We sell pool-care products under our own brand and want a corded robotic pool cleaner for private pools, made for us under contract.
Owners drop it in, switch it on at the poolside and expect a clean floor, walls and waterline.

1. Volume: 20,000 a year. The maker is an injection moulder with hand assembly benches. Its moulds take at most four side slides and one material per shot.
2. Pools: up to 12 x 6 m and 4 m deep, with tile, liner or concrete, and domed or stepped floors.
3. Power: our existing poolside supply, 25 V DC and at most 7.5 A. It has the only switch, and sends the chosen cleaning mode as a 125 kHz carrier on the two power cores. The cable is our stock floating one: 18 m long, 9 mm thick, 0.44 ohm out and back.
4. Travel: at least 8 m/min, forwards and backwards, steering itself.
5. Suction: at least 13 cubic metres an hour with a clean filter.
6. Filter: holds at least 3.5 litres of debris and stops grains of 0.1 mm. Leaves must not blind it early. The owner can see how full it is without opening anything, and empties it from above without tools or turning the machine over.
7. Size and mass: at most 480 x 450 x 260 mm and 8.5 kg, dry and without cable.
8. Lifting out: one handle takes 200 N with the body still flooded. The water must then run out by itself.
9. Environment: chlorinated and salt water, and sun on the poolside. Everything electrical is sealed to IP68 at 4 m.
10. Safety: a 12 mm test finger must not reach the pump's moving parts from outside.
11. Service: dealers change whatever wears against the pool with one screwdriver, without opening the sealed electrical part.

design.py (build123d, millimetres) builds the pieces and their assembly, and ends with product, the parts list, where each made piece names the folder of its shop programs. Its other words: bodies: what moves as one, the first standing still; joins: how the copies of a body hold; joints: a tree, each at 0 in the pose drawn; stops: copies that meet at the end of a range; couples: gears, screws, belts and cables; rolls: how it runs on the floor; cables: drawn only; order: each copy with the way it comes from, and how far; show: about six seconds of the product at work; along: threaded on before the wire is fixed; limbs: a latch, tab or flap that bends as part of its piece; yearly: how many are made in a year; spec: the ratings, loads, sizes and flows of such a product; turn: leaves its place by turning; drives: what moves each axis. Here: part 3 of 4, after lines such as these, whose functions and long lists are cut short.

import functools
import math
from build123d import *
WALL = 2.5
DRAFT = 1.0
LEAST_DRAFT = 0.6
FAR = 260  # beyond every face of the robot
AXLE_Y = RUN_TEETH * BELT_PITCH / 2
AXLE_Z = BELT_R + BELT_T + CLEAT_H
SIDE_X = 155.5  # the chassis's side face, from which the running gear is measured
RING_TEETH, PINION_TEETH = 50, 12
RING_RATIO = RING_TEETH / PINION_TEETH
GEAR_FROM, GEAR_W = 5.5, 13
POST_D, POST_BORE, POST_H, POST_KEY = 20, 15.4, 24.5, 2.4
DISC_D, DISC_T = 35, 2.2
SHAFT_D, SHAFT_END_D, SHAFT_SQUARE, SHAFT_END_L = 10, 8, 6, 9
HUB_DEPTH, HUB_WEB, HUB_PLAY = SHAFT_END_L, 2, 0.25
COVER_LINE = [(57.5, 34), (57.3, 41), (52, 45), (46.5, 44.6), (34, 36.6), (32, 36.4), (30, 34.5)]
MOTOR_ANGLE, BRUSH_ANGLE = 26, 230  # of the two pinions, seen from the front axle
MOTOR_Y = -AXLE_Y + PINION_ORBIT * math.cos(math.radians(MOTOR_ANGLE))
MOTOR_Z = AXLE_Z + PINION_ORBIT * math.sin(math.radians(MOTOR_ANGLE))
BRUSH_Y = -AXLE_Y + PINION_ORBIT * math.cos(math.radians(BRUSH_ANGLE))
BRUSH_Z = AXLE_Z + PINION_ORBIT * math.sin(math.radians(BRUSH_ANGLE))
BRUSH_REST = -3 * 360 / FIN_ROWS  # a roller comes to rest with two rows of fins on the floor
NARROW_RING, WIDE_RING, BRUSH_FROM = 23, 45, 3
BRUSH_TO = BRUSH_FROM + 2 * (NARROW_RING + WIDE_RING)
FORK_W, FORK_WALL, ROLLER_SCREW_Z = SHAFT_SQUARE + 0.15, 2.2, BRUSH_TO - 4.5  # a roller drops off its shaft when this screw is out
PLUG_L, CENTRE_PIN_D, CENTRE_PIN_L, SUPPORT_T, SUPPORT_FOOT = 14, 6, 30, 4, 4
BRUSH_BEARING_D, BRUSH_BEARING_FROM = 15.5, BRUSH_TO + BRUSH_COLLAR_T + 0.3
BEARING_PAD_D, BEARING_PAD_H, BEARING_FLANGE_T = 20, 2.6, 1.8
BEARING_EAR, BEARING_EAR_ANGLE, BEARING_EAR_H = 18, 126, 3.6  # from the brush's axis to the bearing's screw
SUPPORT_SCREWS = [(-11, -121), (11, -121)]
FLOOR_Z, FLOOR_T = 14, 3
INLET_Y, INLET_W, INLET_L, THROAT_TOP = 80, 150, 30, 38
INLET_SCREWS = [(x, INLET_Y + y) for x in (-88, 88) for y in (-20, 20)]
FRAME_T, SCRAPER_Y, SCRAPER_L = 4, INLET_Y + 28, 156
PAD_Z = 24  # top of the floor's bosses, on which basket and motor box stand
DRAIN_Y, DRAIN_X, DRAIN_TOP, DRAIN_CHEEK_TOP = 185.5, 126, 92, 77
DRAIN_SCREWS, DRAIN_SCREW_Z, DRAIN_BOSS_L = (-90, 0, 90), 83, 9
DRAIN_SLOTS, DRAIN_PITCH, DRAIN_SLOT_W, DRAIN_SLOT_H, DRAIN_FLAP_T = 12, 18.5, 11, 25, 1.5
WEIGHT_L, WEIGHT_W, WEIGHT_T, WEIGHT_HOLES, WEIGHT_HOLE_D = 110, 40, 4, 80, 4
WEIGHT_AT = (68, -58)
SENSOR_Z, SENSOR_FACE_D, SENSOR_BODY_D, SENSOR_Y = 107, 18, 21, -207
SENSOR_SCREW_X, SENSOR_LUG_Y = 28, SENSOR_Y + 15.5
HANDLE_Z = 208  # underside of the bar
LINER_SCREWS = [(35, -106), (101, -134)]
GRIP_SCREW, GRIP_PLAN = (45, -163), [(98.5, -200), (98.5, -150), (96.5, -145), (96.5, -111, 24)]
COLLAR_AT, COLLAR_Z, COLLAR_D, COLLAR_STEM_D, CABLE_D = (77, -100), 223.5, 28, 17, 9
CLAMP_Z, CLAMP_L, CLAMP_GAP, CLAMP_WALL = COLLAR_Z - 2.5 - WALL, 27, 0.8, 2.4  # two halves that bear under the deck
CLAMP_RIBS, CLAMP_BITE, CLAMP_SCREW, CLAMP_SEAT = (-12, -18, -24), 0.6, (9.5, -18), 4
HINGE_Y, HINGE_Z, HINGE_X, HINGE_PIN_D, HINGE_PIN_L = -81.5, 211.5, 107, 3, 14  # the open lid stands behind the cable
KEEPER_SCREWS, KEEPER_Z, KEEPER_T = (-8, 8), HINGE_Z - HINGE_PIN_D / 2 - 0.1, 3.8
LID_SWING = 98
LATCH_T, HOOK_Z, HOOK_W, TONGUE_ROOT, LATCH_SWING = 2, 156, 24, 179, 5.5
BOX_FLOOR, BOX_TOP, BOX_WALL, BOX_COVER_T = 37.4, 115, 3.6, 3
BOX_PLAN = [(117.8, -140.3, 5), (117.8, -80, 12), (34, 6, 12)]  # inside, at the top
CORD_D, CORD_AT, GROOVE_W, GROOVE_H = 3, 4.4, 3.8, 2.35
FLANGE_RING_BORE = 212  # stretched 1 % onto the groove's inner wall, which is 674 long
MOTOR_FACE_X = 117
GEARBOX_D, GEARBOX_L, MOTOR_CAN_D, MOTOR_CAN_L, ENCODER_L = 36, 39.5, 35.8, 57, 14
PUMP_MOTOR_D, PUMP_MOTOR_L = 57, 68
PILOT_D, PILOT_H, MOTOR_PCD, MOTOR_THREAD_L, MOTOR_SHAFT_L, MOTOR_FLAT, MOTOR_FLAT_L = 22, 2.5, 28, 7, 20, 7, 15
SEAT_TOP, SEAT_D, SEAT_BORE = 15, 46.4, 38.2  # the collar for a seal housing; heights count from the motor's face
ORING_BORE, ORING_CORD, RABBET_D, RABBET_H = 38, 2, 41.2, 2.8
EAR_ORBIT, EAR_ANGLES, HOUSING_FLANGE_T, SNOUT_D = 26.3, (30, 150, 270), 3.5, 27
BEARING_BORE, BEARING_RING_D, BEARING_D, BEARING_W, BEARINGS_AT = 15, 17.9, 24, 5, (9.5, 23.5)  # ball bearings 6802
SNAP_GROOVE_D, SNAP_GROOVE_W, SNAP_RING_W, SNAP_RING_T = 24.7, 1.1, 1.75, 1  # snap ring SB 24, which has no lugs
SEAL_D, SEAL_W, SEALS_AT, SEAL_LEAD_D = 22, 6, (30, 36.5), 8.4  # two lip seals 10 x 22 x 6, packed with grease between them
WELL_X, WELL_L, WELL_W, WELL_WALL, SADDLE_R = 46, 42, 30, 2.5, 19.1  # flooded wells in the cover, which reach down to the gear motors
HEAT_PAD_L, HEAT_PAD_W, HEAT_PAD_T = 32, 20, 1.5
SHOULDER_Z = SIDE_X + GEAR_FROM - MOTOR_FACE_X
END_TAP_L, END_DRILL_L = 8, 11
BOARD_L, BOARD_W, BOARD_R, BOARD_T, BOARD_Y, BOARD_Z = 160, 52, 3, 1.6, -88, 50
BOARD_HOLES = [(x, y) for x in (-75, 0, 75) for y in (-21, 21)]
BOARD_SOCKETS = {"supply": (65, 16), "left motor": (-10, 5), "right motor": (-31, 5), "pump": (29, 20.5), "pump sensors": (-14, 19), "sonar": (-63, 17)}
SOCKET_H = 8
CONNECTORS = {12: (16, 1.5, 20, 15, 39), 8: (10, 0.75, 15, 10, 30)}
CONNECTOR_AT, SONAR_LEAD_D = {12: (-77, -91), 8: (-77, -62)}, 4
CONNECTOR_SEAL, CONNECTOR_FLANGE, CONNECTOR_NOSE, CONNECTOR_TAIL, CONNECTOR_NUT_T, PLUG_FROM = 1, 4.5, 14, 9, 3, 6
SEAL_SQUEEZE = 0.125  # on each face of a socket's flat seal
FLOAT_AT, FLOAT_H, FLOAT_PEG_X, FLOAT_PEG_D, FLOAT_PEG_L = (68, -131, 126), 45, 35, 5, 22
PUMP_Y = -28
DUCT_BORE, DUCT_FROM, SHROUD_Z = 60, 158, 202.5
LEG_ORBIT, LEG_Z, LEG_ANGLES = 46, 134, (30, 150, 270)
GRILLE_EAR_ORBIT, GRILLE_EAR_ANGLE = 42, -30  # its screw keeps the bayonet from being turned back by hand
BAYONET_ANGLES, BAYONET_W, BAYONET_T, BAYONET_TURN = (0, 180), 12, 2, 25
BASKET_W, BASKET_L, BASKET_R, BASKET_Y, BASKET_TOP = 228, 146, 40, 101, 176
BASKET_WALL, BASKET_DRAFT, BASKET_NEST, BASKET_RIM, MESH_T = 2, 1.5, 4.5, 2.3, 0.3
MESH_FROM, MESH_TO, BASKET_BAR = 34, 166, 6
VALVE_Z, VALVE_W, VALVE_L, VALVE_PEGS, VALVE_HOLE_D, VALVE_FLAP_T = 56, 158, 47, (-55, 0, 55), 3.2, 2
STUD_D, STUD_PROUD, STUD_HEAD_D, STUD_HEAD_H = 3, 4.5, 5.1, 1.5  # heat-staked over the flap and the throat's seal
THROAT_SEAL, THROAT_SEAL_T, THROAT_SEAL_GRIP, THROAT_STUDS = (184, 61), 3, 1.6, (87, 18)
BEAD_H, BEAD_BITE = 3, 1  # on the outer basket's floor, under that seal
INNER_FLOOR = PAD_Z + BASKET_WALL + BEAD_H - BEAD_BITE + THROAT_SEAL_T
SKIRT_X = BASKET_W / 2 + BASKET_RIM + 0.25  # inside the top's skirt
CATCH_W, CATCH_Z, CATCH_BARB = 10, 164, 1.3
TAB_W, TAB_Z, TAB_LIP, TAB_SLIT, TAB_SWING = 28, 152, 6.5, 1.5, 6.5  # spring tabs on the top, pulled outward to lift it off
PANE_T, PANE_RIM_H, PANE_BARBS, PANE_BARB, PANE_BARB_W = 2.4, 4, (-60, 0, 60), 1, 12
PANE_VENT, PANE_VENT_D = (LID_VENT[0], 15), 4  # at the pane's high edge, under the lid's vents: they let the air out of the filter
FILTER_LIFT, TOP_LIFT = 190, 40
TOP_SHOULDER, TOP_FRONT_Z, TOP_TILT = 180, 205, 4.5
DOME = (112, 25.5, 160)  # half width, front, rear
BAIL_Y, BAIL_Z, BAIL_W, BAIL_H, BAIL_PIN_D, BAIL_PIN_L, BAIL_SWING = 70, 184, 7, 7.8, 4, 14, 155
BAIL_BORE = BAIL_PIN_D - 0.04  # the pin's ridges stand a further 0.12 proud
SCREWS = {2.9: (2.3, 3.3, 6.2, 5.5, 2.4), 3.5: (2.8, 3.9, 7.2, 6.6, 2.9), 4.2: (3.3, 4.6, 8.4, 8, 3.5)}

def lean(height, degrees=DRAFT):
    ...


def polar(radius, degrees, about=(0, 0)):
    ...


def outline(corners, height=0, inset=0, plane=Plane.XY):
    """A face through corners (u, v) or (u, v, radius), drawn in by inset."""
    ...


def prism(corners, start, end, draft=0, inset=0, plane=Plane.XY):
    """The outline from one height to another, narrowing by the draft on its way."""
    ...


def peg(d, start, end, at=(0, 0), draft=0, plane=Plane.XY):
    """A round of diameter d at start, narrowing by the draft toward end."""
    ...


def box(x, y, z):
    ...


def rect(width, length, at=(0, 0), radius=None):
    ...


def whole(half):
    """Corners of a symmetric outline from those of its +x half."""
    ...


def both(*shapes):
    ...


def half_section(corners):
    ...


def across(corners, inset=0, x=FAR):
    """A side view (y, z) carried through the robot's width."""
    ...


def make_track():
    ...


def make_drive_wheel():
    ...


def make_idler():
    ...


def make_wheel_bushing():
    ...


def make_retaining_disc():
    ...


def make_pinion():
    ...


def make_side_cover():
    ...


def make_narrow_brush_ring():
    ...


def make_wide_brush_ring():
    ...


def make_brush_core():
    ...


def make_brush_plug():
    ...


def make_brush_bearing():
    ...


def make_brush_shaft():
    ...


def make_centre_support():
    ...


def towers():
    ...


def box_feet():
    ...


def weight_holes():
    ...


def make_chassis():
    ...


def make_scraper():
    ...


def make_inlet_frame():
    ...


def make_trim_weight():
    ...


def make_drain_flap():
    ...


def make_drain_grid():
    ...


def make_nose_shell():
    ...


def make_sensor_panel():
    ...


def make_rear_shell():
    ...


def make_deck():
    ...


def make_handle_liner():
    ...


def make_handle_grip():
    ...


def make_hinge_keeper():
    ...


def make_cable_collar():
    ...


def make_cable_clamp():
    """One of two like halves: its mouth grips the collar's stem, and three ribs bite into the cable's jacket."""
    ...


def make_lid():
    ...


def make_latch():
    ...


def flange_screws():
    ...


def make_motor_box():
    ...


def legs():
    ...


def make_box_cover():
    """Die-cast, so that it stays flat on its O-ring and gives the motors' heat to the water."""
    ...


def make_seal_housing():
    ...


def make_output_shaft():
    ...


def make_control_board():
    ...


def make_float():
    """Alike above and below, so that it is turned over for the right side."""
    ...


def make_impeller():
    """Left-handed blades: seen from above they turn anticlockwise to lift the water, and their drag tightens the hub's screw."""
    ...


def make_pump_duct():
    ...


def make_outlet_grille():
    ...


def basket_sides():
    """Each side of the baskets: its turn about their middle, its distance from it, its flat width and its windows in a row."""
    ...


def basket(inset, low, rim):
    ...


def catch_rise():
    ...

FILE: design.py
def top_catch():
    """A shelf on three ribs on the outer basket's side; the ribs lead the top's tab over it."""
    root, tip, rim = BASKET_W / 2 - 1.2, SKIRT_X + CATCH_BARB, BASKET_TOP - 1
    side = [(root, CATCH_Z), (tip, CATCH_Z), (tip, CATCH_Z + BASKET_WALL), (SKIRT_X - 0.3, catch_rise()), (SKIRT_X - 0.3, rim), (root, rim)]
    ribs = [prism(side, y - 0.7, y + 0.7, plane=Plane.XZ) for y in (k * (CATCH_W / 2 - 0.7) - BASKET_Y for k in (-1, 0, 1))]
    return box((root, tip), (BASKET_Y - CATCH_W / 2, BASKET_Y + CATCH_W / 2), (CATCH_Z, CATCH_Z + BASKET_WALL)).fuse(*ribs)


def valve_y():
    """The middle of the inner basket's throat, and the line of the flap's pegs."""
    return INLET_Y - 5, INLET_Y - 23


def valve_throat():
    return rect(VALVE_W, VALVE_L, (0, valve_y()[0]), 6)


def make_outer_basket():
    floor = PAD_Z + BASKET_WALL
    with BuildPart() as frame:
        add([basket(0, PAD_Z, BASKET_TOP), *both(top_catch())])
        add(prism(valve_throat(), floor, floor + BEAD_H, 3, -BASKET_WALL).cut(prism(valve_throat(), floor, floor + BEAD_H, -3)))
        add(prism(rect(INLET_W, INLET_L, (0, INLET_Y), 6), 0, 40, inset=-2.5), mode=Mode.SUBTRACT)
    return frame.part


def throat_studs():
    x, y = THROAT_STUDS
    return rect(2 * x, 2 * y, (0, valve_y()[0]))


def make_inner_basket(staked=True):
    low, pegs = INNER_FLOOR, valve_y()[1]
    studs = [*(((x, pegs), VALVE_Z, VALVE_FLAP_T, 1) for x in VALVE_PEGS), *((at, low, THROAT_SEAL_T, -1) for at in throat_studs())]
    with BuildPart() as frame:
        add(basket(BASKET_NEST, low, BASKET_TOP + BASKET_WALL))
        add(prism(valve_throat(), low + 1, VALVE_Z, DRAFT, -BASKET_WALL))
        add([prism(valve_throat(), low, VALVE_Z - BASKET_WALL, DRAFT), prism(rect(INLET_W - 2, INLET_L - 2, (0, INLET_Y), 6), low, VALVE_Z)], mode=Mode.SUBTRACT)
        for at, root, sheet, way in studs:
            add(peg(STUD_D, root, root + way * (sheet + (0 if staked else STUD_PROUD)), at, DRAFT / 2))
            if staked:
                add(peg(STUD_HEAD_D, root + way * sheet, root + way * (sheet + STUD_HEAD_H), at))
    return frame.part


def throat_seal_outlines():
    """The seal's edge, and its opening, which hugs the chassis's throat."""
    grow = THROAT_SEAL_GRIP
    return rect(*THROAT_SEAL, (0, valve_y()[0]), 6), rect(INLET_W + 2 * grow, INLET_L + 2 * grow, (0, INLET_Y), 6 + grow)


def make_throat_seal():
    edge, opening = throat_seal_outlines()
    with BuildPart() as seal:
        extrude(outline(edge) - outline(opening), THROAT_SEAL_T)
        with Locations(*throat_studs()):
            Hole(VALVE_HOLE_D / 2)
    return seal.part


def valve_outline():
    middle, pegs = valve_y()
    return rect(VALVE_W, VALVE_L + 2, (0, middle - pegs), 6)


def make_inlet_flap():
    with BuildPart() as flap:
        extrude(outline(valve_outline()), VALVE_FLAP_T)
        with Locations(*[(x, 0) for x in VALVE_PEGS]):
            Hole(VALVE_HOLE_D / 2)
    return flap.part


def mesh_outline(side):
    return rect(side - 2 * BASKET_R - 1, MESH_TO - MESH_FROM, radius=3)


def mesh(side):
    with BuildPart() as panel:
        extrude(outline(mesh_outline(side)), MESH_T)
    return panel.part


def make_wide_mesh():
    return mesh(BASKET_W)


def make_narrow_mesh():
    return mesh(BASKET_L)


def plateau():
    """The sloping top of the basket; its origin is the middle of the front edge."""
    return Plane(Pos(0, DOME[1], TOP_FRONT_Z) * Rot(-TOP_TILT, 0, 0))


def dome(depth):
    x, front, rear = DOME
    body = prism(whole([(x, front, 36), (x, rear, 40)]), TOP_SHOULDER - 3, 215, 2, depth)
    return body.cut(plateau() * box((-FAR, FAR), (-50, FAR), (-depth, 50)))


def window_plan():
    x, front, rear = DOME
    return whole([(x - 8, 9, 28), (x - 8, rear - front - 7, 33)])


def top_body(depth):
    plan, out = rect(BASKET_W, BASKET_L, (0, BASKET_Y), BASKET_R), SKIRT_X - BASKET_W / 2 + BASKET_WALL
    return prism(plan, TOP_SHOULDER - depth, BASKET_TOP - 7 - depth, -LEAST_DRAFT, depth - out).fuse(dome(depth))


def tab_openings():
    """The window with which a tab hooks under the basket's catch, and the slits that free the tab."""
    x, half, root = (SKIRT_X - 1, FAR), CATCH_W / 2 + 0.5, TOP_SHOULDER - BASKET_WALL
    slits = [prism(rect(TAB_SLIT, 40, (BASKET_Y + k * (TAB_W + TAB_SLIT) / 2, root - 20), 0.6), *x, plane=Plane.YZ) for k in (-1, 1)]
    return [box(x, (BASKET_Y - half, BASKET_Y + half), (CATCH_Z - 0.05, catch_rise() + 0.3)), *slits]


def make_basket_top():
    inner, outer, root = SKIRT_X + 0.05, SKIRT_X + BASKET_WALL + 0.05, BASKET_TOP - 4
    tab = [(inner, root), (inner + 0.2, TAB_Z + 2), (inner + 1.4, TAB_Z), (inner + TAB_LIP, TAB_Z, 0.8), (inner + TAB_LIP, TAB_Z + 2, 0.8), (outer + 0.2, TAB_Z + 2.4, 1.5), (outer, root)]
    with BuildPart() as top:
        add(top_body(0))
        add(top_body(BASKET_WALL), mode=Mode.SUBTRACT)
        add(both(prism(tab, -BASKET_Y - TAB_W / 2, TAB_W / 2 - BASKET_Y, plane=Plane.XZ)))
        add(prism(window_plan(), -4, 2, plane=plateau()), mode=Mode.SUBTRACT)
        add(both(*tab_openings(), peg(BAIL_PIN_D + 0.3, DOME[0] - 4, DOME[0] + 1, (BAIL_Y, BAIL_Z), plane=Plane.YZ)), mode=Mode.SUBTRACT)
    return top.part


def along_pane(section):
    """A section (outward from the window's opening, z) at each barb of the front and the rear edge."""
    edges = ((window_plan()[0][1], -1), (window_plan()[1][1], 1))
    return [prism([(y + out * u, z) for u, z in section], x - PANE_BARB_W / 2, x + PANE_BARB_W / 2, plane=Plane.YZ) for x in PANE_BARBS for y, out in edges]


def barb_windows():
    """The mould reaches through these to the barbs; the basket top covers them from below."""
    return along_pane([(-0.25, -BASKET_WALL - 0.1), (PANE_BARB + 0.2, -BASKET_WALL - 0.1), (PANE_BARB + 0.4, PANE_T), (-0.35, PANE_T)])


def make_basket_window():
    tab, hold, tip = whole([(46, 10), (42, -18, 9)]), -BASKET_WALL - 0.1, PANE_BARB - 0.15
    with BuildPart() as window:
        add([prism(window_plan(), 0, PANE_T, inset=-3.5), prism(tab, 0, PANE_T)])
        add(prism(window_plan(), 0, -PANE_RIM_H, DRAFT, 0.15).cut(prism(window_plan(), 0, -PANE_RIM_H, -DRAFT, 1.8)))
        add(along_pane([(-1, hold), (tip, hold), (tip, hold - 0.4), (-0.3, -PANE_RIM_H), (-1, -PANE_RIM_H)]))
        add([*barb_windows(), *both(peg(PANE_VENT_D, 0, PANE_T, PANE_VENT))], mode=Mode.SUBTRACT)
    return window.part


def make_basket_handle():
    x, _, rear = DOME
    inner = whole([(x + 1.5, BAIL_Y - 60), (x + 1.5, rear + 2, 42)])
    half = lambda z, grow: prism(inner, BAIL_Z, z, 2 * math.copysign(1, grow - 1), -grow)
    with BuildPart() as handle:
        add([half(BAIL_Z + k * BAIL_H / 2, BAIL_W).cut(half(BAIL_Z + k * BAIL_H / 2, 0)) for k in (1, -1)])
        r, low, high = BAIL_H / 2, BAIL_Z - BAIL_H / 2, BAIL_Z + BAIL_H / 2
        add(across([(BAIL_Y - r, high, r - 0.1), (BAIL_Y - r, low, r - 0.1), (FAR, low), (FAR, high)]), mode=Mode.INTERSECT)
        groove = prism(inner, low, high - 2.2, 2, 2 - BAIL_W).cut(prism(inner, low, high, -2, -2))
        add(groove & box((-FAR, FAR), (BAIL_Y + 4.5, FAR), (0, FAR)), mode=Mode.SUBTRACT)
        add(both(peg(BAIL_H - 0.8, x + 2, x + 0.05, (BAIL_Y, BAIL_Z), plane=Plane.YZ)))  # bear on the dome's sides
        add(peg(BAIL_BORE, -FAR, FAR, (BAIL_Y, BAIL_Z), plane=Plane.YZ), mode=Mode.SUBTRACT)
    return handle.part


# ---------------------------------------------------------------- bought parts


def pan_screw(d, length, head, height, point):
    tip = [(0.1 * d, -length), (d / 2, 0.8 * d - length)] if point else [(0.38 * d, -length), (d / 2, 0.12 * d - length)]
    with BuildPart() as screw:
        revolve(half_section([(0, -length), *tip, (d / 2, 0), (head / 2, 0), (head / 2, height, 0.42 * height), (0, height)]), Axis.Z)
        slot = prism([(-0.28 * head, height), (0.28 * head, height), (0, 0.25 * height)], -0.1 * d, 0.1 * d, plane=Plane.XZ)
        add([slot, Rot(0, 0, 90) * slot], mode=Mode.SUBTRACT)  # cross recess
    return screw.part


@functools.cache
def make_tapping_screw(d, length):
    return pan_screw(d, length, *SCREWS[d][3:], point=True)


@functools.cache
def make_m3_screw(length):
    return pan_screw(3, length, 5.6, 2.4, point=False)


def make_roller_screw():
    """Of the Japanese pattern, which takes the same driver as the 3.5 screws."""
    return pan_screw(3, 8, 5.5, 2, point=False)


def make_dowel(d, length):
    with BuildPart() as pin:
        add(peg(d, 0, length))
        chamfer(pin.edges().filter_by(GeomType.CIRCLE), d / 10)
    return pin.part

def make_grooved_pin(d, length):
    with BuildPart() as pin:  # the ridges beside its three grooves bite into the hole; they are left out
        add(make_dowel(d, length))
        with PolarLocations(d / 2, 3):
            add(prism([(0.1, -d / 12), (0.1, d / 12), (-d / 12, 0)], length / 2, length), mode=Mode.SUBTRACT)
    return pin.part


def make_ring(bore, outside, width):
    with BuildPart() as ring:
        revolve(half_section([(bore / 2, 0), (outside / 2, 0), (outside / 2, width), (bore / 2, width)]), Axis.Z)
    return ring.part


def make_housing_oring():
    with BuildPart() as ring:
        Torus((ORING_BORE + ORING_CORD) / 2, ORING_CORD / 2)
    return ring.part


def make_flange_oring():
    path = outline(whole(BOX_PLAN), inset=(GROOVE_W - CORD_D) / 2 - CORD_AT).outer_wire()
    with BuildPart() as ring:
        with BuildSketch(Plane(path @ 0, z_dir=path % 0)):
            Circle(CORD_D / 2)
        sweep(path=path, is_frenet=False)
    return ring.part


def make_lip_seal():
    r, h, w = SHAFT_D / 2, (SEAL_D - SHAFT_D) / 2, SEAL_W
    ring = [(0.93, 0), (1, 0.1), (1, 0.9), (0.93, 1), (0.76, 1), (0.72, 0.95), (0.72, 0.28)]
    lip = [(0.3, 0.28), (0.25, 0.42), (0.3, 0.56), (0.3, 0.76), (0.36, 0.8), (0.36, 0.88), (0.3, 0.95), (0.23, 0.95),
           (0, 0.72), (0.205, 0.28), (0, 0.1), (0, 0.04), (0.22, 0)]
    with BuildPart() as seal:
        revolve(half_section([*((r + a * h, b * w) for a, b in ring), *((r + a * w, b * w) for a, b in lip)]), Axis.Z)
        with Locations((0, 0, 0.66 * w)):
            Torus(r + 0.34 * w, 0.07 * w)  # garter spring
    return seal.part


def motor_front(d, length):
    """A motor's front: centring boss, four M3 holes and the room of its shaft."""
    with BuildPart() as front:
        add(peg(d, 0, -length))
        chamfer(front.edges().filter_by(GeomType.CIRCLE), 0.4)
        add(peg(PILOT_D, 0, PILOT_H))
        with PolarLocations(MOTOR_PCD / 2, 4, 45):
            Cylinder(1.5, 2 * MOTOR_THREAD_L, mode=Mode.SUBTRACT)
        Cylinder(SHAFT_END_D / 2 + 0.1, 2 * MOTOR_THREAD_L, mode=Mode.SUBTRACT)
    return front.part


def make_gearbox():
    with BuildPart() as gearbox:
        add(motor_front(GEARBOX_D, GEARBOX_L))
        with BuildSketch(Plane.XY.offset(-MOTOR_THREAD_L - 1), Plane.XY.offset(2 - GEARBOX_L)):
            Circle(GEARBOX_D / 2)
            Circle(GEARBOX_D / 2 - 0.4, mode=Mode.SUBTRACT)
        extrude(amount=0.5, mode=Mode.SUBTRACT)  # joints of front cover, ring gear and motor flange
    return gearbox.part


def make_gear_motor():
    end = -GEARBOX_L - MOTOR_CAN_L
    with BuildPart() as motor:
        add(peg(MOTOR_CAN_D, -GEARBOX_L, end))
        fillet(motor.edges().group_by(Axis.Z)[0], MOTOR_CAN_D * 0.03)
        with Locations((0, 0, end + MOTOR_CAN_L * 0.45)):
            Cylinder(MOTOR_CAN_D / 2 + 0.08, MOTOR_CAN_L * 0.6)  # flux ring
        add(peg(MOTOR_CAN_D * 0.9, end, end - ENCODER_L))
        with Locations((0, -MOTOR_CAN_D * 0.2, end - ENCODER_L - 2)):
            Box(15, 5, 5)  # six-way plug
        with Locations((0, -MOTOR_CAN_D * 0.2, end - ENCODER_L - 3)):
            Box(13, 3.6, 4, mode=Mode.SUBTRACT)
    return motor.part


def make_pump_motor():
    with BuildPart() as motor:
        add([motor_front(PUMP_MOTOR_D, 10), peg(PUMP_MOTOR_D - 1, -10, 12 - PUMP_MOTOR_L), peg(PUMP_MOTOR_D, 12 - PUMP_MOTOR_L, -PUMP_MOTOR_L)])
        add(box((-9, 9), (-PUMP_MOTOR_D / 2 - 3, 0), (-38, -30)))  # outlet of its leads
    return motor.part


def make_motor_shaft():
    with BuildPart() as shaft:
        add(peg(SHAFT_END_D, -MOTOR_THREAD_L, MOTOR_SHAFT_L))
        chamfer(shaft.edges().group_by(Axis.Z)[-1], 0.4)
        with Locations((MOTOR_FLAT, 0, MOTOR_SHAFT_L - MOTOR_FLAT_L / 2)):
            Box(SHAFT_END_D, SHAFT_END_D, MOTOR_FLAT_L, mode=Mode.SUBTRACT)
    return shaft.part


def make_transducer():
    face, body = SENSOR_FACE_D / 2, SENSOR_BODY_D / 2
    with BuildPart() as part:
        revolve(half_section([(0, 0), (face, 0, 0.6), (face, -3), (body, -3), (body, -18), (4, -18), (3.5, -22), (0, -22)]), Axis.Z)
    return part.part


def hexagon(size, z, height):
    with BuildPart() as part:
        add(peg(1.156 * size, z, z + height))
        chamfer(part.faces().sort_by(Axis.Z)[-1].edges(), 0.05 * size)
        with BuildSketch(Plane.XY.offset(z)):
            RegularPolygon(size / 2, 6, major_radius=False)
        extrude(amount=height, mode=Mode.INTERSECT)
    return part.part


def make_socket(size):
    """A bulkhead socket with a potted insert; its contacts are left out"""
    panel, _, spanner, _, _ = CONNECTORS[size]
    with BuildPart() as body:
        add(hexagon(spanner, CONNECTOR_SEAL, CONNECTOR_FLANGE - CONNECTOR_SEAL))
        add([peg(panel, -CONNECTOR_TAIL, CONNECTOR_SEAL), peg(size, CONNECTOR_FLANGE, CONNECTOR_NOSE)])
        chamfer([body.edges().sort_by(Axis.Z)[k] for k in (0, -1)], 0.5)
    return body.part


def make_socket_seal(size):
    panel, _, spanner, _, _ = CONNECTORS[size]
    return make_ring(panel, spanner, CONNECTOR_SEAL + 2 * SEAL_SQUEEZE)


def make_socket_nut(size):
    panel, _, spanner, _, _ = CONNECTORS[size]
    with BuildPart() as nut:
        add(hexagon(spanner, 0, CONNECTOR_NUT_T), rotation=(180, 0, 0))
        Hole(panel / 2 + 0.05)
    return nut.part


def make_plug(size, cable):
    """A plug that is moulded onto its cable, with its coupling ring."""
    *_, d, length = CONNECTORS[size]
    r, ring, floor = d / 2, 0.36 * length, CONNECTOR_NOSE - PLUG_FROM
    with BuildPart() as plug:
        revolve(half_section([(size / 2, 0), (r, 0, 0.5), (r, ring, 0.5), (r - 1, ring), (r - 1, ring + 1), (r - 0.3, ring + 1), (r - 0.3, 0.75 * length),
                              (cable / 2 + 1, length), (0, length), (0, floor), (size / 2, floor)]), Axis.Z)
    return plug.part


def make_snap_ring():
    with BuildPart() as ring:
        add(make_ring(SNAP_GROOVE_D - 2 * SNAP_RING_W, SNAP_GROOVE_D, SNAP_RING_T))
        add(box((0, SNAP_GROOVE_D), (-2, 2), (0, SNAP_RING_T)), mode=Mode.SUBTRACT)
    return ring.part


def make_heat_pad():
    """Drawn as it lies on the motor's can, before the cover presses it."""
    r = GEARBOX_D / 2
    with BuildPart() as pad:
        revolve(half_section(rect(HEAT_PAD_T, HEAT_PAD_L, (r + HEAT_PAD_T / 2, 0))).rotate(Axis.Z, 90 - math.degrees(HEAT_PAD_W / 2 / r)), Axis.Z, math.degrees(HEAT_PAD_W / r))
    return pad.part


# ---------------------------------------------------------------- where the pieces stand

SIDES = (1, -1)  # left, right
OVER = Rot(180, 0, 0)  # a screw that is driven from below


def outward(side, x, y, z):
    """A frame whose z points out of the robot's side and whose y points up."""
    return Plane((side * x, y, z), (0, side, 0), (side, 0, 0)).location


def meshing(side, angle):
    """The turn at which a pinion, at this angle from the front axle, meshes with the ring gear."""
    return Rot(0, 0, side * (1 - RING_RATIO) * angle)


GEAR = [outward(side, SIDE_X, 0, AXLE_Z) for side in SIDES]
AXLES = [outward(side, SIDE_X, y, AXLE_Z) for y in (-AXLE_Y, AXLE_Y) for side in SIDES]
BRUSHES = [outward(side, 0, BRUSH_Y, BRUSH_Z) * Rot(0, 0, side * BRUSH_REST) for side in SIDES]
BRUSH_HUBS = [outward(side, SIDE_X + GEAR_FROM, BRUSH_Y, BRUSH_Z) * meshing(side, BRUSH_ANGLE) * Rot(0, 0, side * 360 / PINION_TEETH) for side in SIDES]
MOTORS = [*(outward(side, MOTOR_FACE_X, MOTOR_Y, MOTOR_Z) for side in SIDES), Pos(0, PUMP_Y, BOX_TOP)]
GEAR_MOTORS = [MOTORS[0], MOTORS[1] * Rot(0, 0, 180)]  # their plugs face past each other
SHAFTS = [*(place * meshing(side, MOTOR_ANGLE) for place, side in zip(MOTORS, SIDES)), MOTORS[2] * Rot(0, 0, 150)]
HOUSINGS = [place * Rot(0, 0, turn) for place, turn in zip(MOTORS, (EAR_ANGLES[0], EAR_ANGLES[0], EAR_ANGLES[0] + 180))]
HUBS = [*(place * Pos(0, 0, SHOULDER_Z) for place in SHAFTS), *BRUSH_HUBS]
BEARINGS = [place * Pos(0, 0, z) for place in MOTORS for z in BEARINGS_AT]
SUPPLY, SONAR = (Pos(*at, BOX_TOP + BOX_COVER_T) for at in CONNECTOR_AT.values())
CLAMPS = [Pos(*COLLAR_AT, CLAMP_Z) * Rot(0, 0, turn) for turn in (0, 180)]
BRUSH_BEARINGS = [outward(side, 0, BRUSH_Y, BRUSH_Z) * Rot(0, 0, 90 + side * (BEARING_EAR_ANGLE - 90)) for side in SIDES]


def mesh_places(inset, count):
    """Inside a basket, on each side that has so many windows in a row."""
    z = (MESH_FROM + MESH_TO) / 2
    back = BASKET_WALL + lean(BASKET_TOP + BASKET_WALL - z, BASKET_DRAFT)
    return [Pos(0, BASKET_Y, z) * Rot(0, 0, turn) * Pos(0, inset + back - reach) * Rot(BASKET_DRAFT - 90, 0, 0)
            for turn, reach, _, windows in basket_sides() if windows == count]


if __name__ == "__main__":
    screw, m3, roller_screw = make_tapping_screw, make_m3_screw(8), make_roller_screw()
    track, drive_wheel, idler, bushing, disc = make_track(), make_drive_wheel(), make_idler(), make_wheel_bushing(), make_retaining_disc()
    pinion, side_cover, weight, block = make_pinion(), make_side_cover(), make_trim_weight(), make_float()
    narrow_ring, wide_ring = make_narrow_brush_ring(), make_wide_brush_ring()
    core, plug, brush_bearing, brush_shaft = make_brush_core(), make_brush_plug(), make_brush_bearing(), make_brush_shaft()
    gearbox, gear_motor, motor_shaft, output_shaft = make_gearbox(), make_gear_motor(), make_motor_shaft(), make_output_shaft()
    housing, oring, lip_seal, snap_ring = make_seal_housing(), make_housing_oring(), make_lip_seal(), make_snap_ring()
    inner_ring, outer_ring = make_ring(BEARING_BORE, BEARING_RING_D, BEARING_W), make_ring(BEARING_RING_D, BEARING_D, BEARING_W)
    keeper, hinge_pin, bail_pin = make_hinge_keeper(), make_grooved_pin(HINGE_PIN_D, HINGE_PIN_L), make_grooved_pin(BAIL_PIN_D, BAIL_PIN_L)
    wide_mesh, narrow_mesh, heat_pad, clamp = make_wide_mesh(), make_narrow_mesh(), make_heat_pad(), make_cable_clamp()
    assembly = Compound(children=[
        Location() * make_chassis(),  # Chassis-1
        *[Pos(side * WEIGHT_AT[0], WEIGHT_AT[1], PAD_Z) * weight for side in SIDES],  # Trim weight
        *[Pos(*at, PAD_Z + WEIGHT_T) * screw(3.5, 13) for at in weight_holes()],  # Weight screw
        Location() * make_scraper(),  # Scraper-1
        Location() * make_inlet_frame(),  # Inlet frame-1
        *[Pos(*at, FLOOR_Z - FRAME_T) * OVER * screw(3.5, 13) for at in INLET_SCREWS],  # Frame screw
        Pos(0, DRAIN_Y + DRAIN_FLAP_T, DRAIN_SCREW_Z) * Rot(90, 0, 0) * make_drain_flap(),  # Drain flap-1
        Location() * make_drain_grid(),  # Drain grid-1
        *[Pos(x, DRAIN_Y + DRAIN_BOSS_L + WALL, DRAIN_SCREW_Z) * Rot(-90, 0, 0) * screw(2.9, 9.5) for x in DRAIN_SCREWS],  # Grid screw
        Location() * make_sensor_panel(),  # Sensor panel-1
        Pos(0, SENSOR_Y, SENSOR_Z) * Rot(90, 0, 0) * make_transducer(),  # Transducer-1
        *[Pos(side * SENSOR_SCREW_X, SENSOR_LUG_Y + 2.76, SENSOR_Z) * Rot(-90, 0, 0) * screw(2.9, 9.5) for side in SIDES],  # Sensor screw
        # sealed motor unit
        Location() * make_motor_box(),  # Motor box-1
        Pos(0, BOARD_Y, BOARD_Z) * make_control_board(),  # Control board-1
        *[Pos(x, BOARD_Y + y, BOARD_Z + BOARD_T) * screw(2.9, 9.5) for x, y in BOARD_HOLES],  # Board screw
        *[place * gearbox for place in GEAR_MOTORS],  # Gearbox
        *[place * gear_motor for place in GEAR_MOTORS],  # Gear motor
        *[place * motor_shaft for place in SHAFTS[:2]],  # Gear motor shaft
        *[outward(side, WELL_X, MOTOR_Y, MOTOR_Z) * heat_pad for side in SIDES],  # Heat pad
        MOTORS[2] * make_pump_motor(),  # Pump motor-1
        SHAFTS[2] * motor_shaft,  # Pump motor shaft-1
        *[place * Pos(*polar(MOTOR_PCD / 2, 45 + 90 * k), wall) * m3 for place, wall in zip(MOTORS, (BOX_WALL, BOX_WALL, BOX_COVER_T)) for k in range(4)],  # Motor screw
        *[place * output_shaft for place in SHAFTS],  # Output shaft
        *[place * Pos(0, 0, SEAT_TOP - RABBET_H / 2) * oring for place in MOTORS],  # Housing O-ring
        *[place * housing for place in HOUSINGS],  # Seal housing
        *[place * inner_ring for place in BEARINGS],  # Bearing inner ring
        *[place * outer_ring for place in BEARINGS],  # Bearing outer ring
        *[place * Pos(0, 0, BEARINGS_AT[0] - SNAP_RING_T) * snap_ring for place in MOTORS],  # Snap ring
        *[place * Pos(0, 0, z) * lip_seal for place in MOTORS for z in SEALS_AT],  # Lip seal
        *[place * Pos(*polar(EAR_ORBIT, 120 * k), SEAT_TOP + HOUSING_FLANGE_T) * screw(3.5, 13) for place in HOUSINGS for k in range(3)],  # Housing screw
        Pos(0, 0, BOX_TOP - GROOVE_H / 2) * make_flange_oring(),  # Flange O-ring-1
        Location() * make_box_cover(),  # Box cover-1
        *[Pos(*at, BOX_TOP + BOX_COVER_T) * screw(3.5, 13) for at in flange_screws()],  # Flange screw
        SUPPLY * make_socket(12),  # Supply socket-1
        SUPPLY * Pos(0, 0, -SEAL_SQUEEZE) * make_socket_seal(12),  # Supply socket seal-1
        SUPPLY * Pos(0, 0, -BOX_COVER_T) * make_socket_nut(12),  # Supply socket nut-1
        SUPPLY * Pos(0, 0, PLUG_FROM) * make_plug(12, CABLE_D),  # Supply plug-1
        SONAR * make_socket(8),  # Sonar socket-1
        SONAR * Pos(0, 0, -SEAL_SQUEEZE) * make_socket_seal(8),  # Sonar socket seal-1
        SONAR * Pos(0, 0, -BOX_COVER_T) * make_socket_nut(8),  # Sonar socket nut-1
        SONAR * Pos(0, 0, PLUG_FROM) * make_plug(8, SONAR_LEAD_D),  # Sonar plug-1
        HUBS[2] * make_impeller(),  # Impeller-1
        Pos(0, PUMP_Y) * make_pump_duct(),  # Pump duct-1
        *[Pos(*at, LEG_Z + WALL) * screw(3.5, 13) for at in legs()],  # Duct screw
        Pos(0, PUMP_Y, SHROUD_Z) * make_outlet_grille(),  # Outlet grille-1
        Pos(*polar(GRILLE_EAR_ORBIT, GRILLE_EAR_ANGLE, (0, PUMP_Y)), SHROUD_Z + BAYONET_T) * screw(3.5, 13),  # Grille screw-1
        *[Pos(side * FLOAT_AT[0], FLOAT_AT[1], FLOAT_AT[2] + FLOAT_H / 2) * Rot(0, 90 - 90 * side, 0) * block for side in SIDES],  # Float
        *[Pos(*at, PAD_Z - WALL) * OVER * screw(4.2, 13) for at in box_feet()],  # Foot screw
        # shells, deck and lid
        Location() * make_nose_shell(),  # Nose shell-1
        Location() * make_rear_shell(),  # Rear shell-1
        Location() * make_deck(),  # Deck-1
        *[Pos(x, y, z - WALL) * OVER * screw(4.2, 16) for x, y, z in towers()[:4]],  # Deck screw
        *[Pos(x, y, z - WALL) * OVER * screw(4.2, 13) for x, y, z in towers()[4:]],  # Shell screw
        Location() * make_handle_liner(),  # Handle liner-1
        *[Pos(side * x, y, HANDLE_Z - WALL) * OVER * screw(2.9, 9.5) for x, y in LINER_SCREWS for side in SIDES],  # Liner screw
        Location() * make_handle_grip(),  # Handle grip-1
        *[Pos(side * GRIP_SCREW[0], GRIP_SCREW[1], HANDLE_Z + 4) * OVER * screw(2.9, 9.5) for side in SIDES],  # Grip screw
        Pos(*COLLAR_AT, COLLAR_Z) * make_cable_collar(),  # Cable collar-1
        *[place * clamp for place in CLAMPS],  # Cable clamp
        *[place * Pos(CLAMP_SCREW[0], -CLAMP_SEAT, CLAMP_SCREW[1]) * Rot(90, 0, 0) * screw(3.5, 13) for place in CLAMPS],  # Clamp screw
        Location() * make_lid(),  # Lid-1
        Location() * make_latch(),  # Latch-1
        *[outward(side, HINGE_X - HINGE_PIN_L / 2, HINGE_Y, HINGE_Z) * hinge_pin for side in SIDES],  # Hinge pin
        *[Pos(side * HINGE_X, HINGE_Y, KEEPER_Z) * keeper for side in SIDES],  # Hinge keeper
        *[Pos(side * HINGE_X, HINGE_Y + y, KEEPER_Z - KEEPER_T) * OVER * screw(2.9, 9.5) for side in SIDES for y in KEEPER_SCREWS],  # Keeper screw
        # filter
        Location() * make_outer_basket(),  # Outer basket-1
        Location() * make_inner_basket(),  # Inner basket-1
        *[place * wide_mesh for place in mesh_places(BASKET_NEST, 4)],  # Wide mesh
        *[place * narrow_mesh for place in mesh_places(BASKET_NEST, 2)],  # Narrow mesh
        *[place * wide_mesh for place in mesh_places(0, 4)],  # Wide fine mesh
        *[place * narrow_mesh for place in mesh_places(0, 2)],  # Narrow fine mesh
        Pos(0, 0, INNER_FLOOR - THROAT_SEAL_T) * make_throat_seal(),  # Throat seal-1
        Pos(0, valve_y()[1], VALVE_Z) * make_inlet_flap(),  # Inlet flap-1
        Location() * make_basket_top(),  # Basket top-1
        plateau().location * make_basket_window(),  # Basket window-1
        Location() * make_basket_handle(),  # Basket handle-1
        *[outward(side, DOME[0] + BAIL_W - BAIL_PIN_L, BAIL_Y, BAIL_Z) * bail_pin for side in SIDES],  # Handle pin
        # brushes and running gear
        Location() * make_centre_support(),  # Centre support-1
        outward(1, -CENTRE_PIN_L / 2, BRUSH_Y, BRUSH_Z) * make_dowel(CENTRE_PIN_D, CENTRE_PIN_L),  # Centre pin-1
        *[Pos(*at, FLOOR_Z - SUPPORT_FOOT) * OVER * screw(3.5, 13) for at in SUPPORT_SCREWS],  # Support screw
        *[place * end * narrow_ring for end in (Pos(0, 0, BRUSH_FROM), Pos(0, 0, BRUSH_TO) * OVER) for place in BRUSHES],  # Narrow brush ring
        *[place * Pos(0, 0, BRUSH_FROM + NARROW_RING + k * WIDE_RING) * wide_ring for k in (0, 1) for place in BRUSHES],  # Wide brush ring
        *[place * core for place in BRUSHES],  # Brush core
        *[place * Pos(0, 0, BRUSH_FROM) * plug for place in BRUSHES],  # Brush plug
        *[place * brush_bearing for place in BRUSH_BEARINGS],  # Brush bearing
        *[place * Pos(BEARING_EAR, 0, SIDE_X + BEARING_PAD_H + BEARING_EAR_H) * screw(2.9, 9.5) for place in BRUSH_BEARINGS],  # Bearing screw
        *[place * brush_shaft for place in BRUSHES],  # Brush shaft
        *[place * Pos(0, -SHAFT_SQUARE / 2 - FORK_WALL, ROLLER_SCREW_Z) * Rot(90, 0, 0) * roller_screw for place in BRUSHES],  # Roller screw
        *[place * pinion for place in HUBS[:2] + HUBS[3:]],  # Pinion
        *[place * Pos(0, 0, HUB_DEPTH + HUB_WEB) * m3 for place in HUBS],  # Hub screw
        *[place * bushing for place in AXLES],  # Wheel bushing
        *[place * drive_wheel for place in AXLES[:2]],  # Drive wheel
        *[place * idler for place in AXLES[2:]],  # Idler
        *[place * Pos(0, 0, POST_H) * disc for place in AXLES],  # Retaining disc
        *[place * Pos(0, 0, POST_H + DISC_T) * screw(3.5, 13) for place in AXLES],  # Wheel screw
        *[place * track for place in GEAR],  # Track
        *[place * side_cover for place in GEAR],  # Side cover
        *[place * Pos(0, 0, COVER_LINE[-1][1]) * screw(3.5, 13) for place in GEAR],  # Cover screw
    ])


# ---------------------------------------------------------------- product

NAVY, BLACK, GREY = "#1b2752 plastic", "black plastic", "#b4b6b8 plastic"
UP, DOWN, FRONT, REAR, LEFT = [0, 0, 1], [0, 0, -1], [0, -1, 0], [0, 1, 0], [1, 0, 0]
HANDS = [("left", 1, 1), ("right", 2, -1)]  # name, number of its copies, side
GEAR_MOTOR = "planetary gear motor 36 mm, 24 V, 110 rpm, 1.5 N m, encoder"
PUMP_MOTOR = "brushless dc motor 57 mm, 24 V, 100 W, 3000 rpm, 0.32 N m, Hall sensors"
MOTOR_THREADS = [{"male": False, "d": 3, "pitch": 0.5, "from": [*at, 0], "to": [*at, -MOTOR_THREAD_L]} for at in (polar(MOTOR_PCD / 2, 45 + 90 * k) for k in range(4))]
MADE = {
    "ASA": {NAVY: ["Chassis", "Nose shell", "Rear shell", "Deck", "Sensor panel", "Side cover", "Handle liner", "Handle grip", "Drain grid"],
            BLACK: ["Inlet frame", "Outlet grille", "Brush core"], "#2f3135 plastic": ["Pump duct"]},
    "PC": {"clear": ["Lid", "Latch", "Basket window"]},
    "PP": {"#3a3c40 plastic": ["Outer basket", "Inner basket", "Basket top"]},
    "PP-GF30": {BLACK: ["Motor box", "Seal housing", "Impeller", "Retaining disc", "Cable clamp"], "#d8dadc plastic": ["Basket handle"]},
    "aluminium A380": {"black paint": ["Box cover"]},
    "acetal (POM)": {BLACK: ["Drive wheel", "Idler", "Centre support"], "white plastic": ["Brush plug", "Brush bearing", "Hinge keeper"]},
    "PBT-GF30": {"white plastic": ["Pinion"]},
    "HDPE": {"white plastic": ["Wheel bushing"]},
    "TPE": {"#9da2a6 plastic": ["Narrow brush ring", "Wide brush ring"]},
    "TPU": {GREY: ["Track"], "white plastic": ["Cable collar"]},
    "foam": {"dark grey": ["Float"], "black": ["Throat seal"]},  # closed cells: rigid expanded PP, and soft EPDM sponge
    "rubber EPDM": {"black rubber": ["Scraper", "Drain flap"]},
    "silicone": {"white": ["Inlet flap"]},  # 60 Shore A
    # Polyester. The water meets 180 microns first, in the inner basket, and then 90 microns in the outer one.
    "fabric": {"#55575a": ["Wide mesh", "Narrow mesh"], "#6a6c70": ["Wide fine mesh", "Narrow fine mesh"]},
    "stainless steel 316": {"stainless steel": ["Output shaft", "Brush shaft", "Trim weight"]},  # output shafts: carburised at low temperature after grinding, for the seal lands
    "FR4": {"green": ["Control board"]},
}
STAINLESS = {
    "TAPPING 2.9x9.5": ["Grid screw", "Sensor screw", "Board screw", "Liner screw", "Grip screw", "Keeper screw", "Bearing screw"],
    "TAPPING 3.5x13": ["Weight screw", "Frame screw", "Housing screw", "Flange screw", "Duct screw", "Support screw", "Wheel screw", "Clamp screw", "Grille screw", "Cover screw"],
    "TAPPING 4.2x13": ["Foot screw", "Shell screw"], "TAPPING 4.2x16": ["Deck screw"],
    "ISO7045 M3x8": ["Motor screw", "Hub screw"],  # bought with a locking patch on the thread
    f"ISO2338 {CENTRE_PIN_D}x{CENTRE_PIN_L}": ["Centre pin"],
}


def thread(male, d, pitch, start, end):
    return {"male": male, "d": d, "pitch": pitch, "from": start, "to": end}


def hub_thread(shoulder):
    return thread(False, 3, 0.5, [0, 0, shoulder + SHAFT_END_L], [0, 0, shoulder + SHAFT_END_L - END_TAP_L])


PIECES = {name: {"folder": name.lower().replace(" fine", "").replace(" ", "_"), "material": material, "finish": finish}
          for material, rows in MADE.items() for finish, names in rows.items() for name in names}
PIECES["Output shaft"]["threads"] = [hub_thread(SHOULDER_Z)]
PIECES["Brush shaft"]["threads"] = [hub_thread(SIDE_X + GEAR_FROM), thread(False, 3, 0.5, *([0, k * SHAFT_SQUARE / 2, ROLLER_SCREW_Z] for k in (-1, 1)))]
PIECES |= {name: {"bought": size, "material": "stainless steel 316", "finish": "stainless steel"} for size, names in STAINLESS.items() for name in names}
PIECES |= {
    "Gearbox": {"bought": GEAR_MOTOR, "material": "steel and zinc", "finish": "steel", "grams": 181.7, "threads": MOTOR_THREADS},
    "Gear motor": {"bought": GEAR_MOTOR, "material": "zinc steel", "finish": "grey zinc steel", "grams": 227},
    "Gear motor shaft": {"bought": GEAR_MOTOR, "material": "steel", "finish": "steel", "grams": 11},
    "Pump motor": {"bought": PUMP_MOTOR, "material": "steel", "finish": "black paint", "grams": 740, "threads": MOTOR_THREADS},
    "Pump motor shaft": {"bought": PUMP_MOTOR, "material": "steel", "finish": "steel", "grams": 11},
    "Roller screw": {"bought": "pan head screw M3 x 8, Japanese pattern, cross recess size 2, A4, locking patch", "material": "stainless steel 316", "finish": "stainless steel",
                     "grams": 0.8, "threads": [thread(True, 3, 0.5, [0, 0, 0], [0, 0, -8])]},
    "Bearing inner ring": {"bought": "BEARING 6802"},
    "Bearing outer ring": {"bought": "BEARING 6802"},
    "Snap ring": {"bought": f"snap ring for bores SB {BEARING_D}, groove {SNAP_GROOVE_D} x {SNAP_GROOVE_W}", "material": "spring steel", "finish": "steel", "grams": 0.9, "flexible": True},
    "Lip seal": {"bought": f"rotary shaft seal {SHAFT_D} x {SEAL_D} x {SEAL_W}, type AS, nbr, stainless spring", "material": "rubber NBR", "finish": "black rubber", "grams": 3.5},
    "Heat pad": {"bought": f"thermal gap pad {HEAT_PAD_L} x {HEAT_PAD_W} x {HEAT_PAD_T}, 3 W/mK, self-adhesive", "material": "silicone", "finish": "light grey", "grams": 2.8},
    "Housing O-ring": {"bought": f"ORING {ORING_BORE}x{ORING_CORD}", "material": "rubber EPDM"},
    "Flange O-ring": {"bought": f"O-ring {FLANGE_RING_BORE} x {CORD_D}, EPDM", "material": "rubber EPDM", "finish": "black rubber", "grams": 6},
    "Transducer": {"bought": "underwater ultrasonic transducer 1 MHz, 21 mm, IP68", "material": "ABS", "finish": "#55585a plastic", "grams": 14},
}
for pin_name, d, length, grams in (("Hinge pin", HINGE_PIN_D, HINGE_PIN_L, 0.8), ("Handle pin", BAIL_PIN_D, BAIL_PIN_L, 1.4)):
    PIECES[pin_name] = {"bought": f"half-length grooved pin {d} x {length}, A4, ISO 8745", "material": "stainless steel 316", "finish": "stainless steel", "grams": grams}
for lead_name, size, rating, grams in (("Supply", 12, "T-coded, 63 V, 12 A", (17, 0.2, 3, 13)), ("Sonar", 8, "3 pins, 60 V, 3 A", (8, 0.1, 2.6, 5))):
    panel, pitch, spanner = CONNECTORS[size][:3]
    socket = {"bought": f"bulkhead socket M{size}, {rating}, potted, with leads, stainless, IP68", "material": "stainless steel 316", "finish": "stainless steel"}
    PIECES |= {
        f"{lead_name} socket": socket | {"grams": grams[0], "threads": [thread(True, panel, pitch, [0, 0, CONNECTOR_SEAL], [0, 0, -CONNECTOR_TAIL]),
                                                                       thread(True, size, 1, [0, 0, CONNECTOR_FLANGE], [0, 0, CONNECTOR_NOSE])]},
        f"{lead_name} socket seal": {"bought": f"flat gasket {panel} x {spanner} x {CONNECTOR_SEAL + 2 * SEAL_SQUEEZE}, EPDM", "material": "rubber EPDM", "finish": "black rubber", "grams": grams[1]},
        f"{lead_name} socket nut": socket | {"grams": grams[2], "threads": [thread(False, panel, pitch, [0, 0, 0], [0, 0, -CONNECTOR_NUT_T])]},
        f"{lead_name} plug": {"bought": f"moulded cable plug M{size}, {rating}, straight, IP68", "material": "pa6", "finish": "black plastic", "grams": grams[3],
                              "threads": [thread(False, size, 1, [0, 0, 0], [0, 0, CONNECTOR_NOSE - PLUG_FROM])]},
    }


def copies(name, last, first=1):
    return [f"{name}-{k}" for k in range(first, last + 1)]


def put(names, way, travel, **words):
    return {"put": [names] if isinstance(names, str) else names, "from": way, "travel": travel, **words}


def brush_rings(k):
    return [f"Narrow brush ring-{k}", f"Wide brush ring-{k}", f"Wide brush ring-{k + 2}", f"Narrow brush ring-{k + 2}"]


def shaft_body(k):
    return [f"Output shaft-{k}", f"Hub screw-{k}", *copies("Bearing inner ring", 2 * k, 2 * k - 1)]


def shaft_steps(k, out):
    """Fasten motor k. Aside, press the bearings onto the shaft's collar, slide it into the housing and press the seals in; then slide it all onto the motor."""
    back = [-v for v in out]
    bearing = lambda n: [f"Bearing inner ring-{n}", f"Bearing outer ring-{n}"]
    return [put(copies("Motor screw", 4 * k, 4 * k - 3), out, 30), put(f"Housing O-ring-{k}", out, 30),
            {"group": f"housing {k}", "steps": [
                {"put": [f"Seal housing-{k}"]},
                {"group": f"shaft {k}", "steps": [{"put": [f"Output shaft-{k}"]}, put(bearing(2 * k - 1), back, 10), put(bearing(2 * k), out, 35)]},
                put(f"@shaft {k}", back, 50), put(f"Snap ring-{k}", back, 10), *(put(seal, out, 30) for seal in copies("Lip seal", 2 * k, 2 * k - 1))]},
            put(f"@housing {k}", out, 30), put(copies("Housing screw", 3 * k, 3 * k - 2), out, 30)]


def meshes(cloth):
    return [f"{width} {cloth}-{k}" for width in ("Wide", "Narrow") for k in (1, 2)]


def basket_steps(name, cloth):
    return [{"put": [name]}, *({"put": [mesh], "path": [[2 * v for v in way], [0, 0, 150]]} for mesh, way in zip(meshes(cloth), (REAR, FRONT, [-1, 0, 0], LEFT)))]


def side_steps(k, side):
    pair = lambda name, step=2: [f"{name}-{k}", f"{name}-{k + step}"]
    steps = [(f"Brush shaft-{k}", 65), (f"Brush bearing-{k}", 45), (f"Bearing screw-{k}", 25), (pair("Pinion"), 25), (pair("Hub screw", 3), 25),
             (pair("Wheel bushing"), 50), ([f"Drive wheel-{k}", f"Idler-{k}"], 50), (pair("Retaining disc"), 25), (pair("Wheel screw"), 30), (f"Track-{k}", 50), (f"Side cover-{k}", 60),
             (f"Cover screw-{k}", 30)]
    return [put(names, [side, 0, 0], travel) for names, travel in steps]


def hinge(name, moves, at, axis=LEFT, on="chassis", **words):
    return {"name": name, "type": "hinge", "on": on, "moves": moves, "at": list(at), "axis": axis, **words}


def lift(name, on, travel, **words):
    return {"name": name, "type": "slide", "on": on, "moves": name, "at": [0, BASKET_Y, BASKET_TOP], "axis": UP, "range": [0, travel], "comes_out": True, "holds_by": "hand", **words}


def tab(hand, side):
    xs = sorted((side * (SKIRT_X - 0.2), side * (SKIRT_X + TAB_LIP + 1)))
    root, half = TOP_SHOULDER - BASKET_WALL - 0.5, (TAB_W + TAB_SLIT) / 2
    return {"name": f"{hand} tab", "of": "Basket top-1", "box": [[xs[0], BASKET_Y - half, TAB_Z - 1], [xs[1], BASKET_Y + half, root]],
            "at": [side * (SKIRT_X + BASKET_WALL / 2), BASKET_Y, root], "axis": [0, -side, 0], "range": [0, TAB_SWING]}


def lead(d, finish, points):
    """A cable on the chassis, which passes each point in the direction from the one before to the one after."""
    ways = [(Vector(points[min(k + 1, len(points) - 1)]) - Vector(points[max(k - 1, 0)])).normalized() for k in range(len(points))]
    return {"d": d, "finish": finish, "through": [["chassis", list(p), list(way)] for p, way in zip(points, ways)]}


def down_to(socket, x=0):
    """The last two points of a lead: above its socket on the board, and in it."""
    at = (BOARD_SOCKETS[socket][0] + x, BOARD_Y + BOARD_SOCKETS[socket][1])
    return [(*at, BOARD_Z + BOARD_T + SOCKET_H + 6), (*at, BOARD_Z + BOARD_T + SOCKET_H)]


def over(size, *heights):
    """Points on a connector's axis, at heights over the top of the box."""
    return [(*CONNECTOR_AT[size], BOX_TOP + high) for high in heights]


LID_OPEN, TABS_OUT = {"latch": LATCH_SWING, "lid": LID_SWING}, {f"{hand} tab": TAB_SWING for hand, _, _ in HANDS}
UNDER_BRUSH = list(-BRUSHES[0].y_axis.direction)
PLUG_TOP = {size: BOX_COVER_T + PLUG_FROM + row[-1] for size, row in CONNECTORS.items()}
SOCKET_END = BOX_COVER_T - CONNECTOR_TAIL

product = {
    "name": "BWT pool cleaner",
    "yearly": 20000,
    "pieces": PIECES,
    "bodies": {
        "chassis": ["Chassis-1"],
        **{f"{hand} drive wheel": [f"Drive wheel-{k}"] for hand, k, _ in HANDS},
        **{f"{hand} idler": [f"Idler-{k}"] for hand, k, _ in HANDS},
        **{f"{hand} motor shaft": [f"Gear motor shaft-{k}", f"Pinion-{k}", *shaft_body(k)] for hand, k, _ in HANDS},
        **{f"{hand} brush roller": [*brush_rings(k), f"Brush core-{k}", f"Brush plug-{k}", f"Brush shaft-{k}", f"Roller screw-{k}", f"Pinion-{k + 2}", f"Hub screw-{k + 3}"]
           for hand, k, _ in HANDS},
        "impeller": ["Pump motor shaft-1", "Impeller-1", *shaft_body(3)],
        "lid": ["Lid-1", "Latch-1", *copies("Hinge pin", 2)],
        "filter": ["Outer basket-1", "Inner basket-1", *meshes("mesh"), *meshes("fine mesh"), "Inlet flap-1", "Throat seal-1"],
        "basket top": ["Basket top-1", "Basket window-1"],
        "basket handle": ["Basket handle-1", *copies("Handle pin", 2)],
    },

    "joins": [
        *([f"Bearing inner ring-{n}", f"Output shaft-{(n + 1) // 2}", "press"] for n in range(1, 7)),
        *([f"Lip seal-{n}", f"Seal housing-{(n + 1) // 2}", "press"] for n in range(1, 7)),
        *([f"Brush plug-{k}", f"Brush core-{k}", "press"] for k in (1, 2)),  # once fitted, the centre support shuts them in
        *([f"{name}-{k}", other, how] for k in (1, 2) for name, other, how in (
            ("Side cover", "Chassis-1", "snap"), ("Float", "Box cover-1", "press"),
            ("Hinge pin", "Lid-1", "press"), ("Handle pin", "Basket handle-1", "press"),
            ("Heat pad", f"Gear motor-{k}", "glue"), ("Cable clamp", "Cable collar-1", "clamp"))),
        *([mesh, frame, "weld"] for cloth, frame in (("mesh", "Inner basket-1"), ("fine mesh", "Outer basket-1")) for mesh in meshes(cloth)),
        ["Centre pin-1", "Centre support-1", "press"],
        ["Transducer-1", "Sensor panel-1", "glue"],  # potted in epoxy, behind a shoulder
        ["Outlet grille-1", "Pump duct-1", "snap"],  # a bayonet whose ring clicks over two ridges
        ["Latch-1", "Lid-1", "weld"],  # ultrasonic, above and beside the tongue
        ["Inner basket-1", "Inlet flap-1", "stake"],
        ["Inner basket-1", "Throat seal-1", "stake"],
        ["Inner basket-1", "Outer basket-1", "rests"],
        ["Basket window-1", "Basket top-1", "snap"],
    ],
    "joints": [
        *(hinge(f"{hand} track", f"{hand} drive wheel", (side * (SIDE_X + GEAR_W), -AXLE_Y, AXLE_Z)) for hand, _, side in HANDS),
        *(hinge(f"{hand} idler", f"{hand} idler", (side * (SIDE_X + GEAR_W), AXLE_Y, AXLE_Z)) for hand, _, side in HANDS),
        *(hinge(f"{hand} motor", f"{hand} motor shaft", (side * (MOTOR_FACE_X + BEARINGS_AT[1]), MOTOR_Y, MOTOR_Z)) for hand, _, side in HANDS),
        *(hinge(f"{hand} brush", f"{hand} brush roller", (side * (BRUSH_BEARING_FROM + 10), BRUSH_Y, BRUSH_Z)) for hand, _, side in HANDS),
        hinge("pump", "impeller", (0, PUMP_Y, BOX_TOP + BEARINGS_AT[1]), UP),
        hinge("lid", "lid", (0, HINGE_Y, HINGE_Z), range=[0, LID_SWING], after={"latch": LATCH_SWING}, holds_by="hand"),
        lift("filter", "chassis", FILTER_LIFT, after=LID_OPEN),
        lift("basket top", "filter", TOP_LIFT, after=LID_OPEN | TABS_OUT),
        hinge("basket handle", "basket handle", (0, BAIL_Y, BAIL_Z), on="basket top", range=[0, BAIL_SWING], after=LID_OPEN, holds_by="hand"),
    ],
    "stops": [{"joint": "lid", "at": 0, "between": ["Lid-1", "Rear shell-1"]}, {"joint": "lid", "at": LID_SWING, "between": ["Lid-1", "Deck-1"]},
              *({"joint": "basket handle", "at": angle, "between": ["Basket handle-1", rest]} for angle, rest in ((0, "Basket top-1"), (BAIL_SWING, "Pump duct-1")))],
    # The wheels run on their tracks, and only the tracks touch the floor
    "rolls": {"along": FRONT, "wheels": [[f"{hand} track", f"Drive wheel-{k}"] for hand, k, _ in HANDS], "driven_by": "left track"},
    "limbs": [{"name": "latch", "of": "Latch-1", "box": [[-HOOK_W / 2 - 1, 185, 145], [HOOK_W / 2 + 1, 215, TONGUE_ROOT]],
               "at": [0, 195.7, TONGUE_ROOT], "axis": LEFT, "range": [0, LATCH_SWING]},
              *(tab(hand, side) for hand, _, side in HANDS)],
    "couples": [
        *({"follows": f"{hand} motor", "drive": f"{hand} track", "ratio": RING_RATIO, "between": [f"Pinion-{k}", f"Drive wheel-{k}"]} for hand, k, _ in HANDS),
        *({"follows": f"{hand} brush", "drive": f"{hand} track", "ratio": RING_RATIO, "between": [f"Pinion-{k + 2}", f"Drive wheel-{k}"]} for hand, k, _ in HANDS),
        *({"follows": f"{hand} idler", "drive": f"{hand} track", "between": [f"Idler-{k}", f"Drive wheel-{k}"], "belt": f"Track-{k}"} for hand, k, _ in HANDS),
    ],
    "drives": [
        *({"joint": f"{hand} track", "by": [f"Gearbox-{k}", f"Gear motor shaft-{k}"], "rated": 5, "peak": 5.6, "speed": 143} for hand, k, _ in HANDS),
        {"joint": "pump", "by": ["Pump motor-1", "Pump motor shaft-1"], "rated": 0.32, "peak": 0.32, "speed": 16300},
    ],
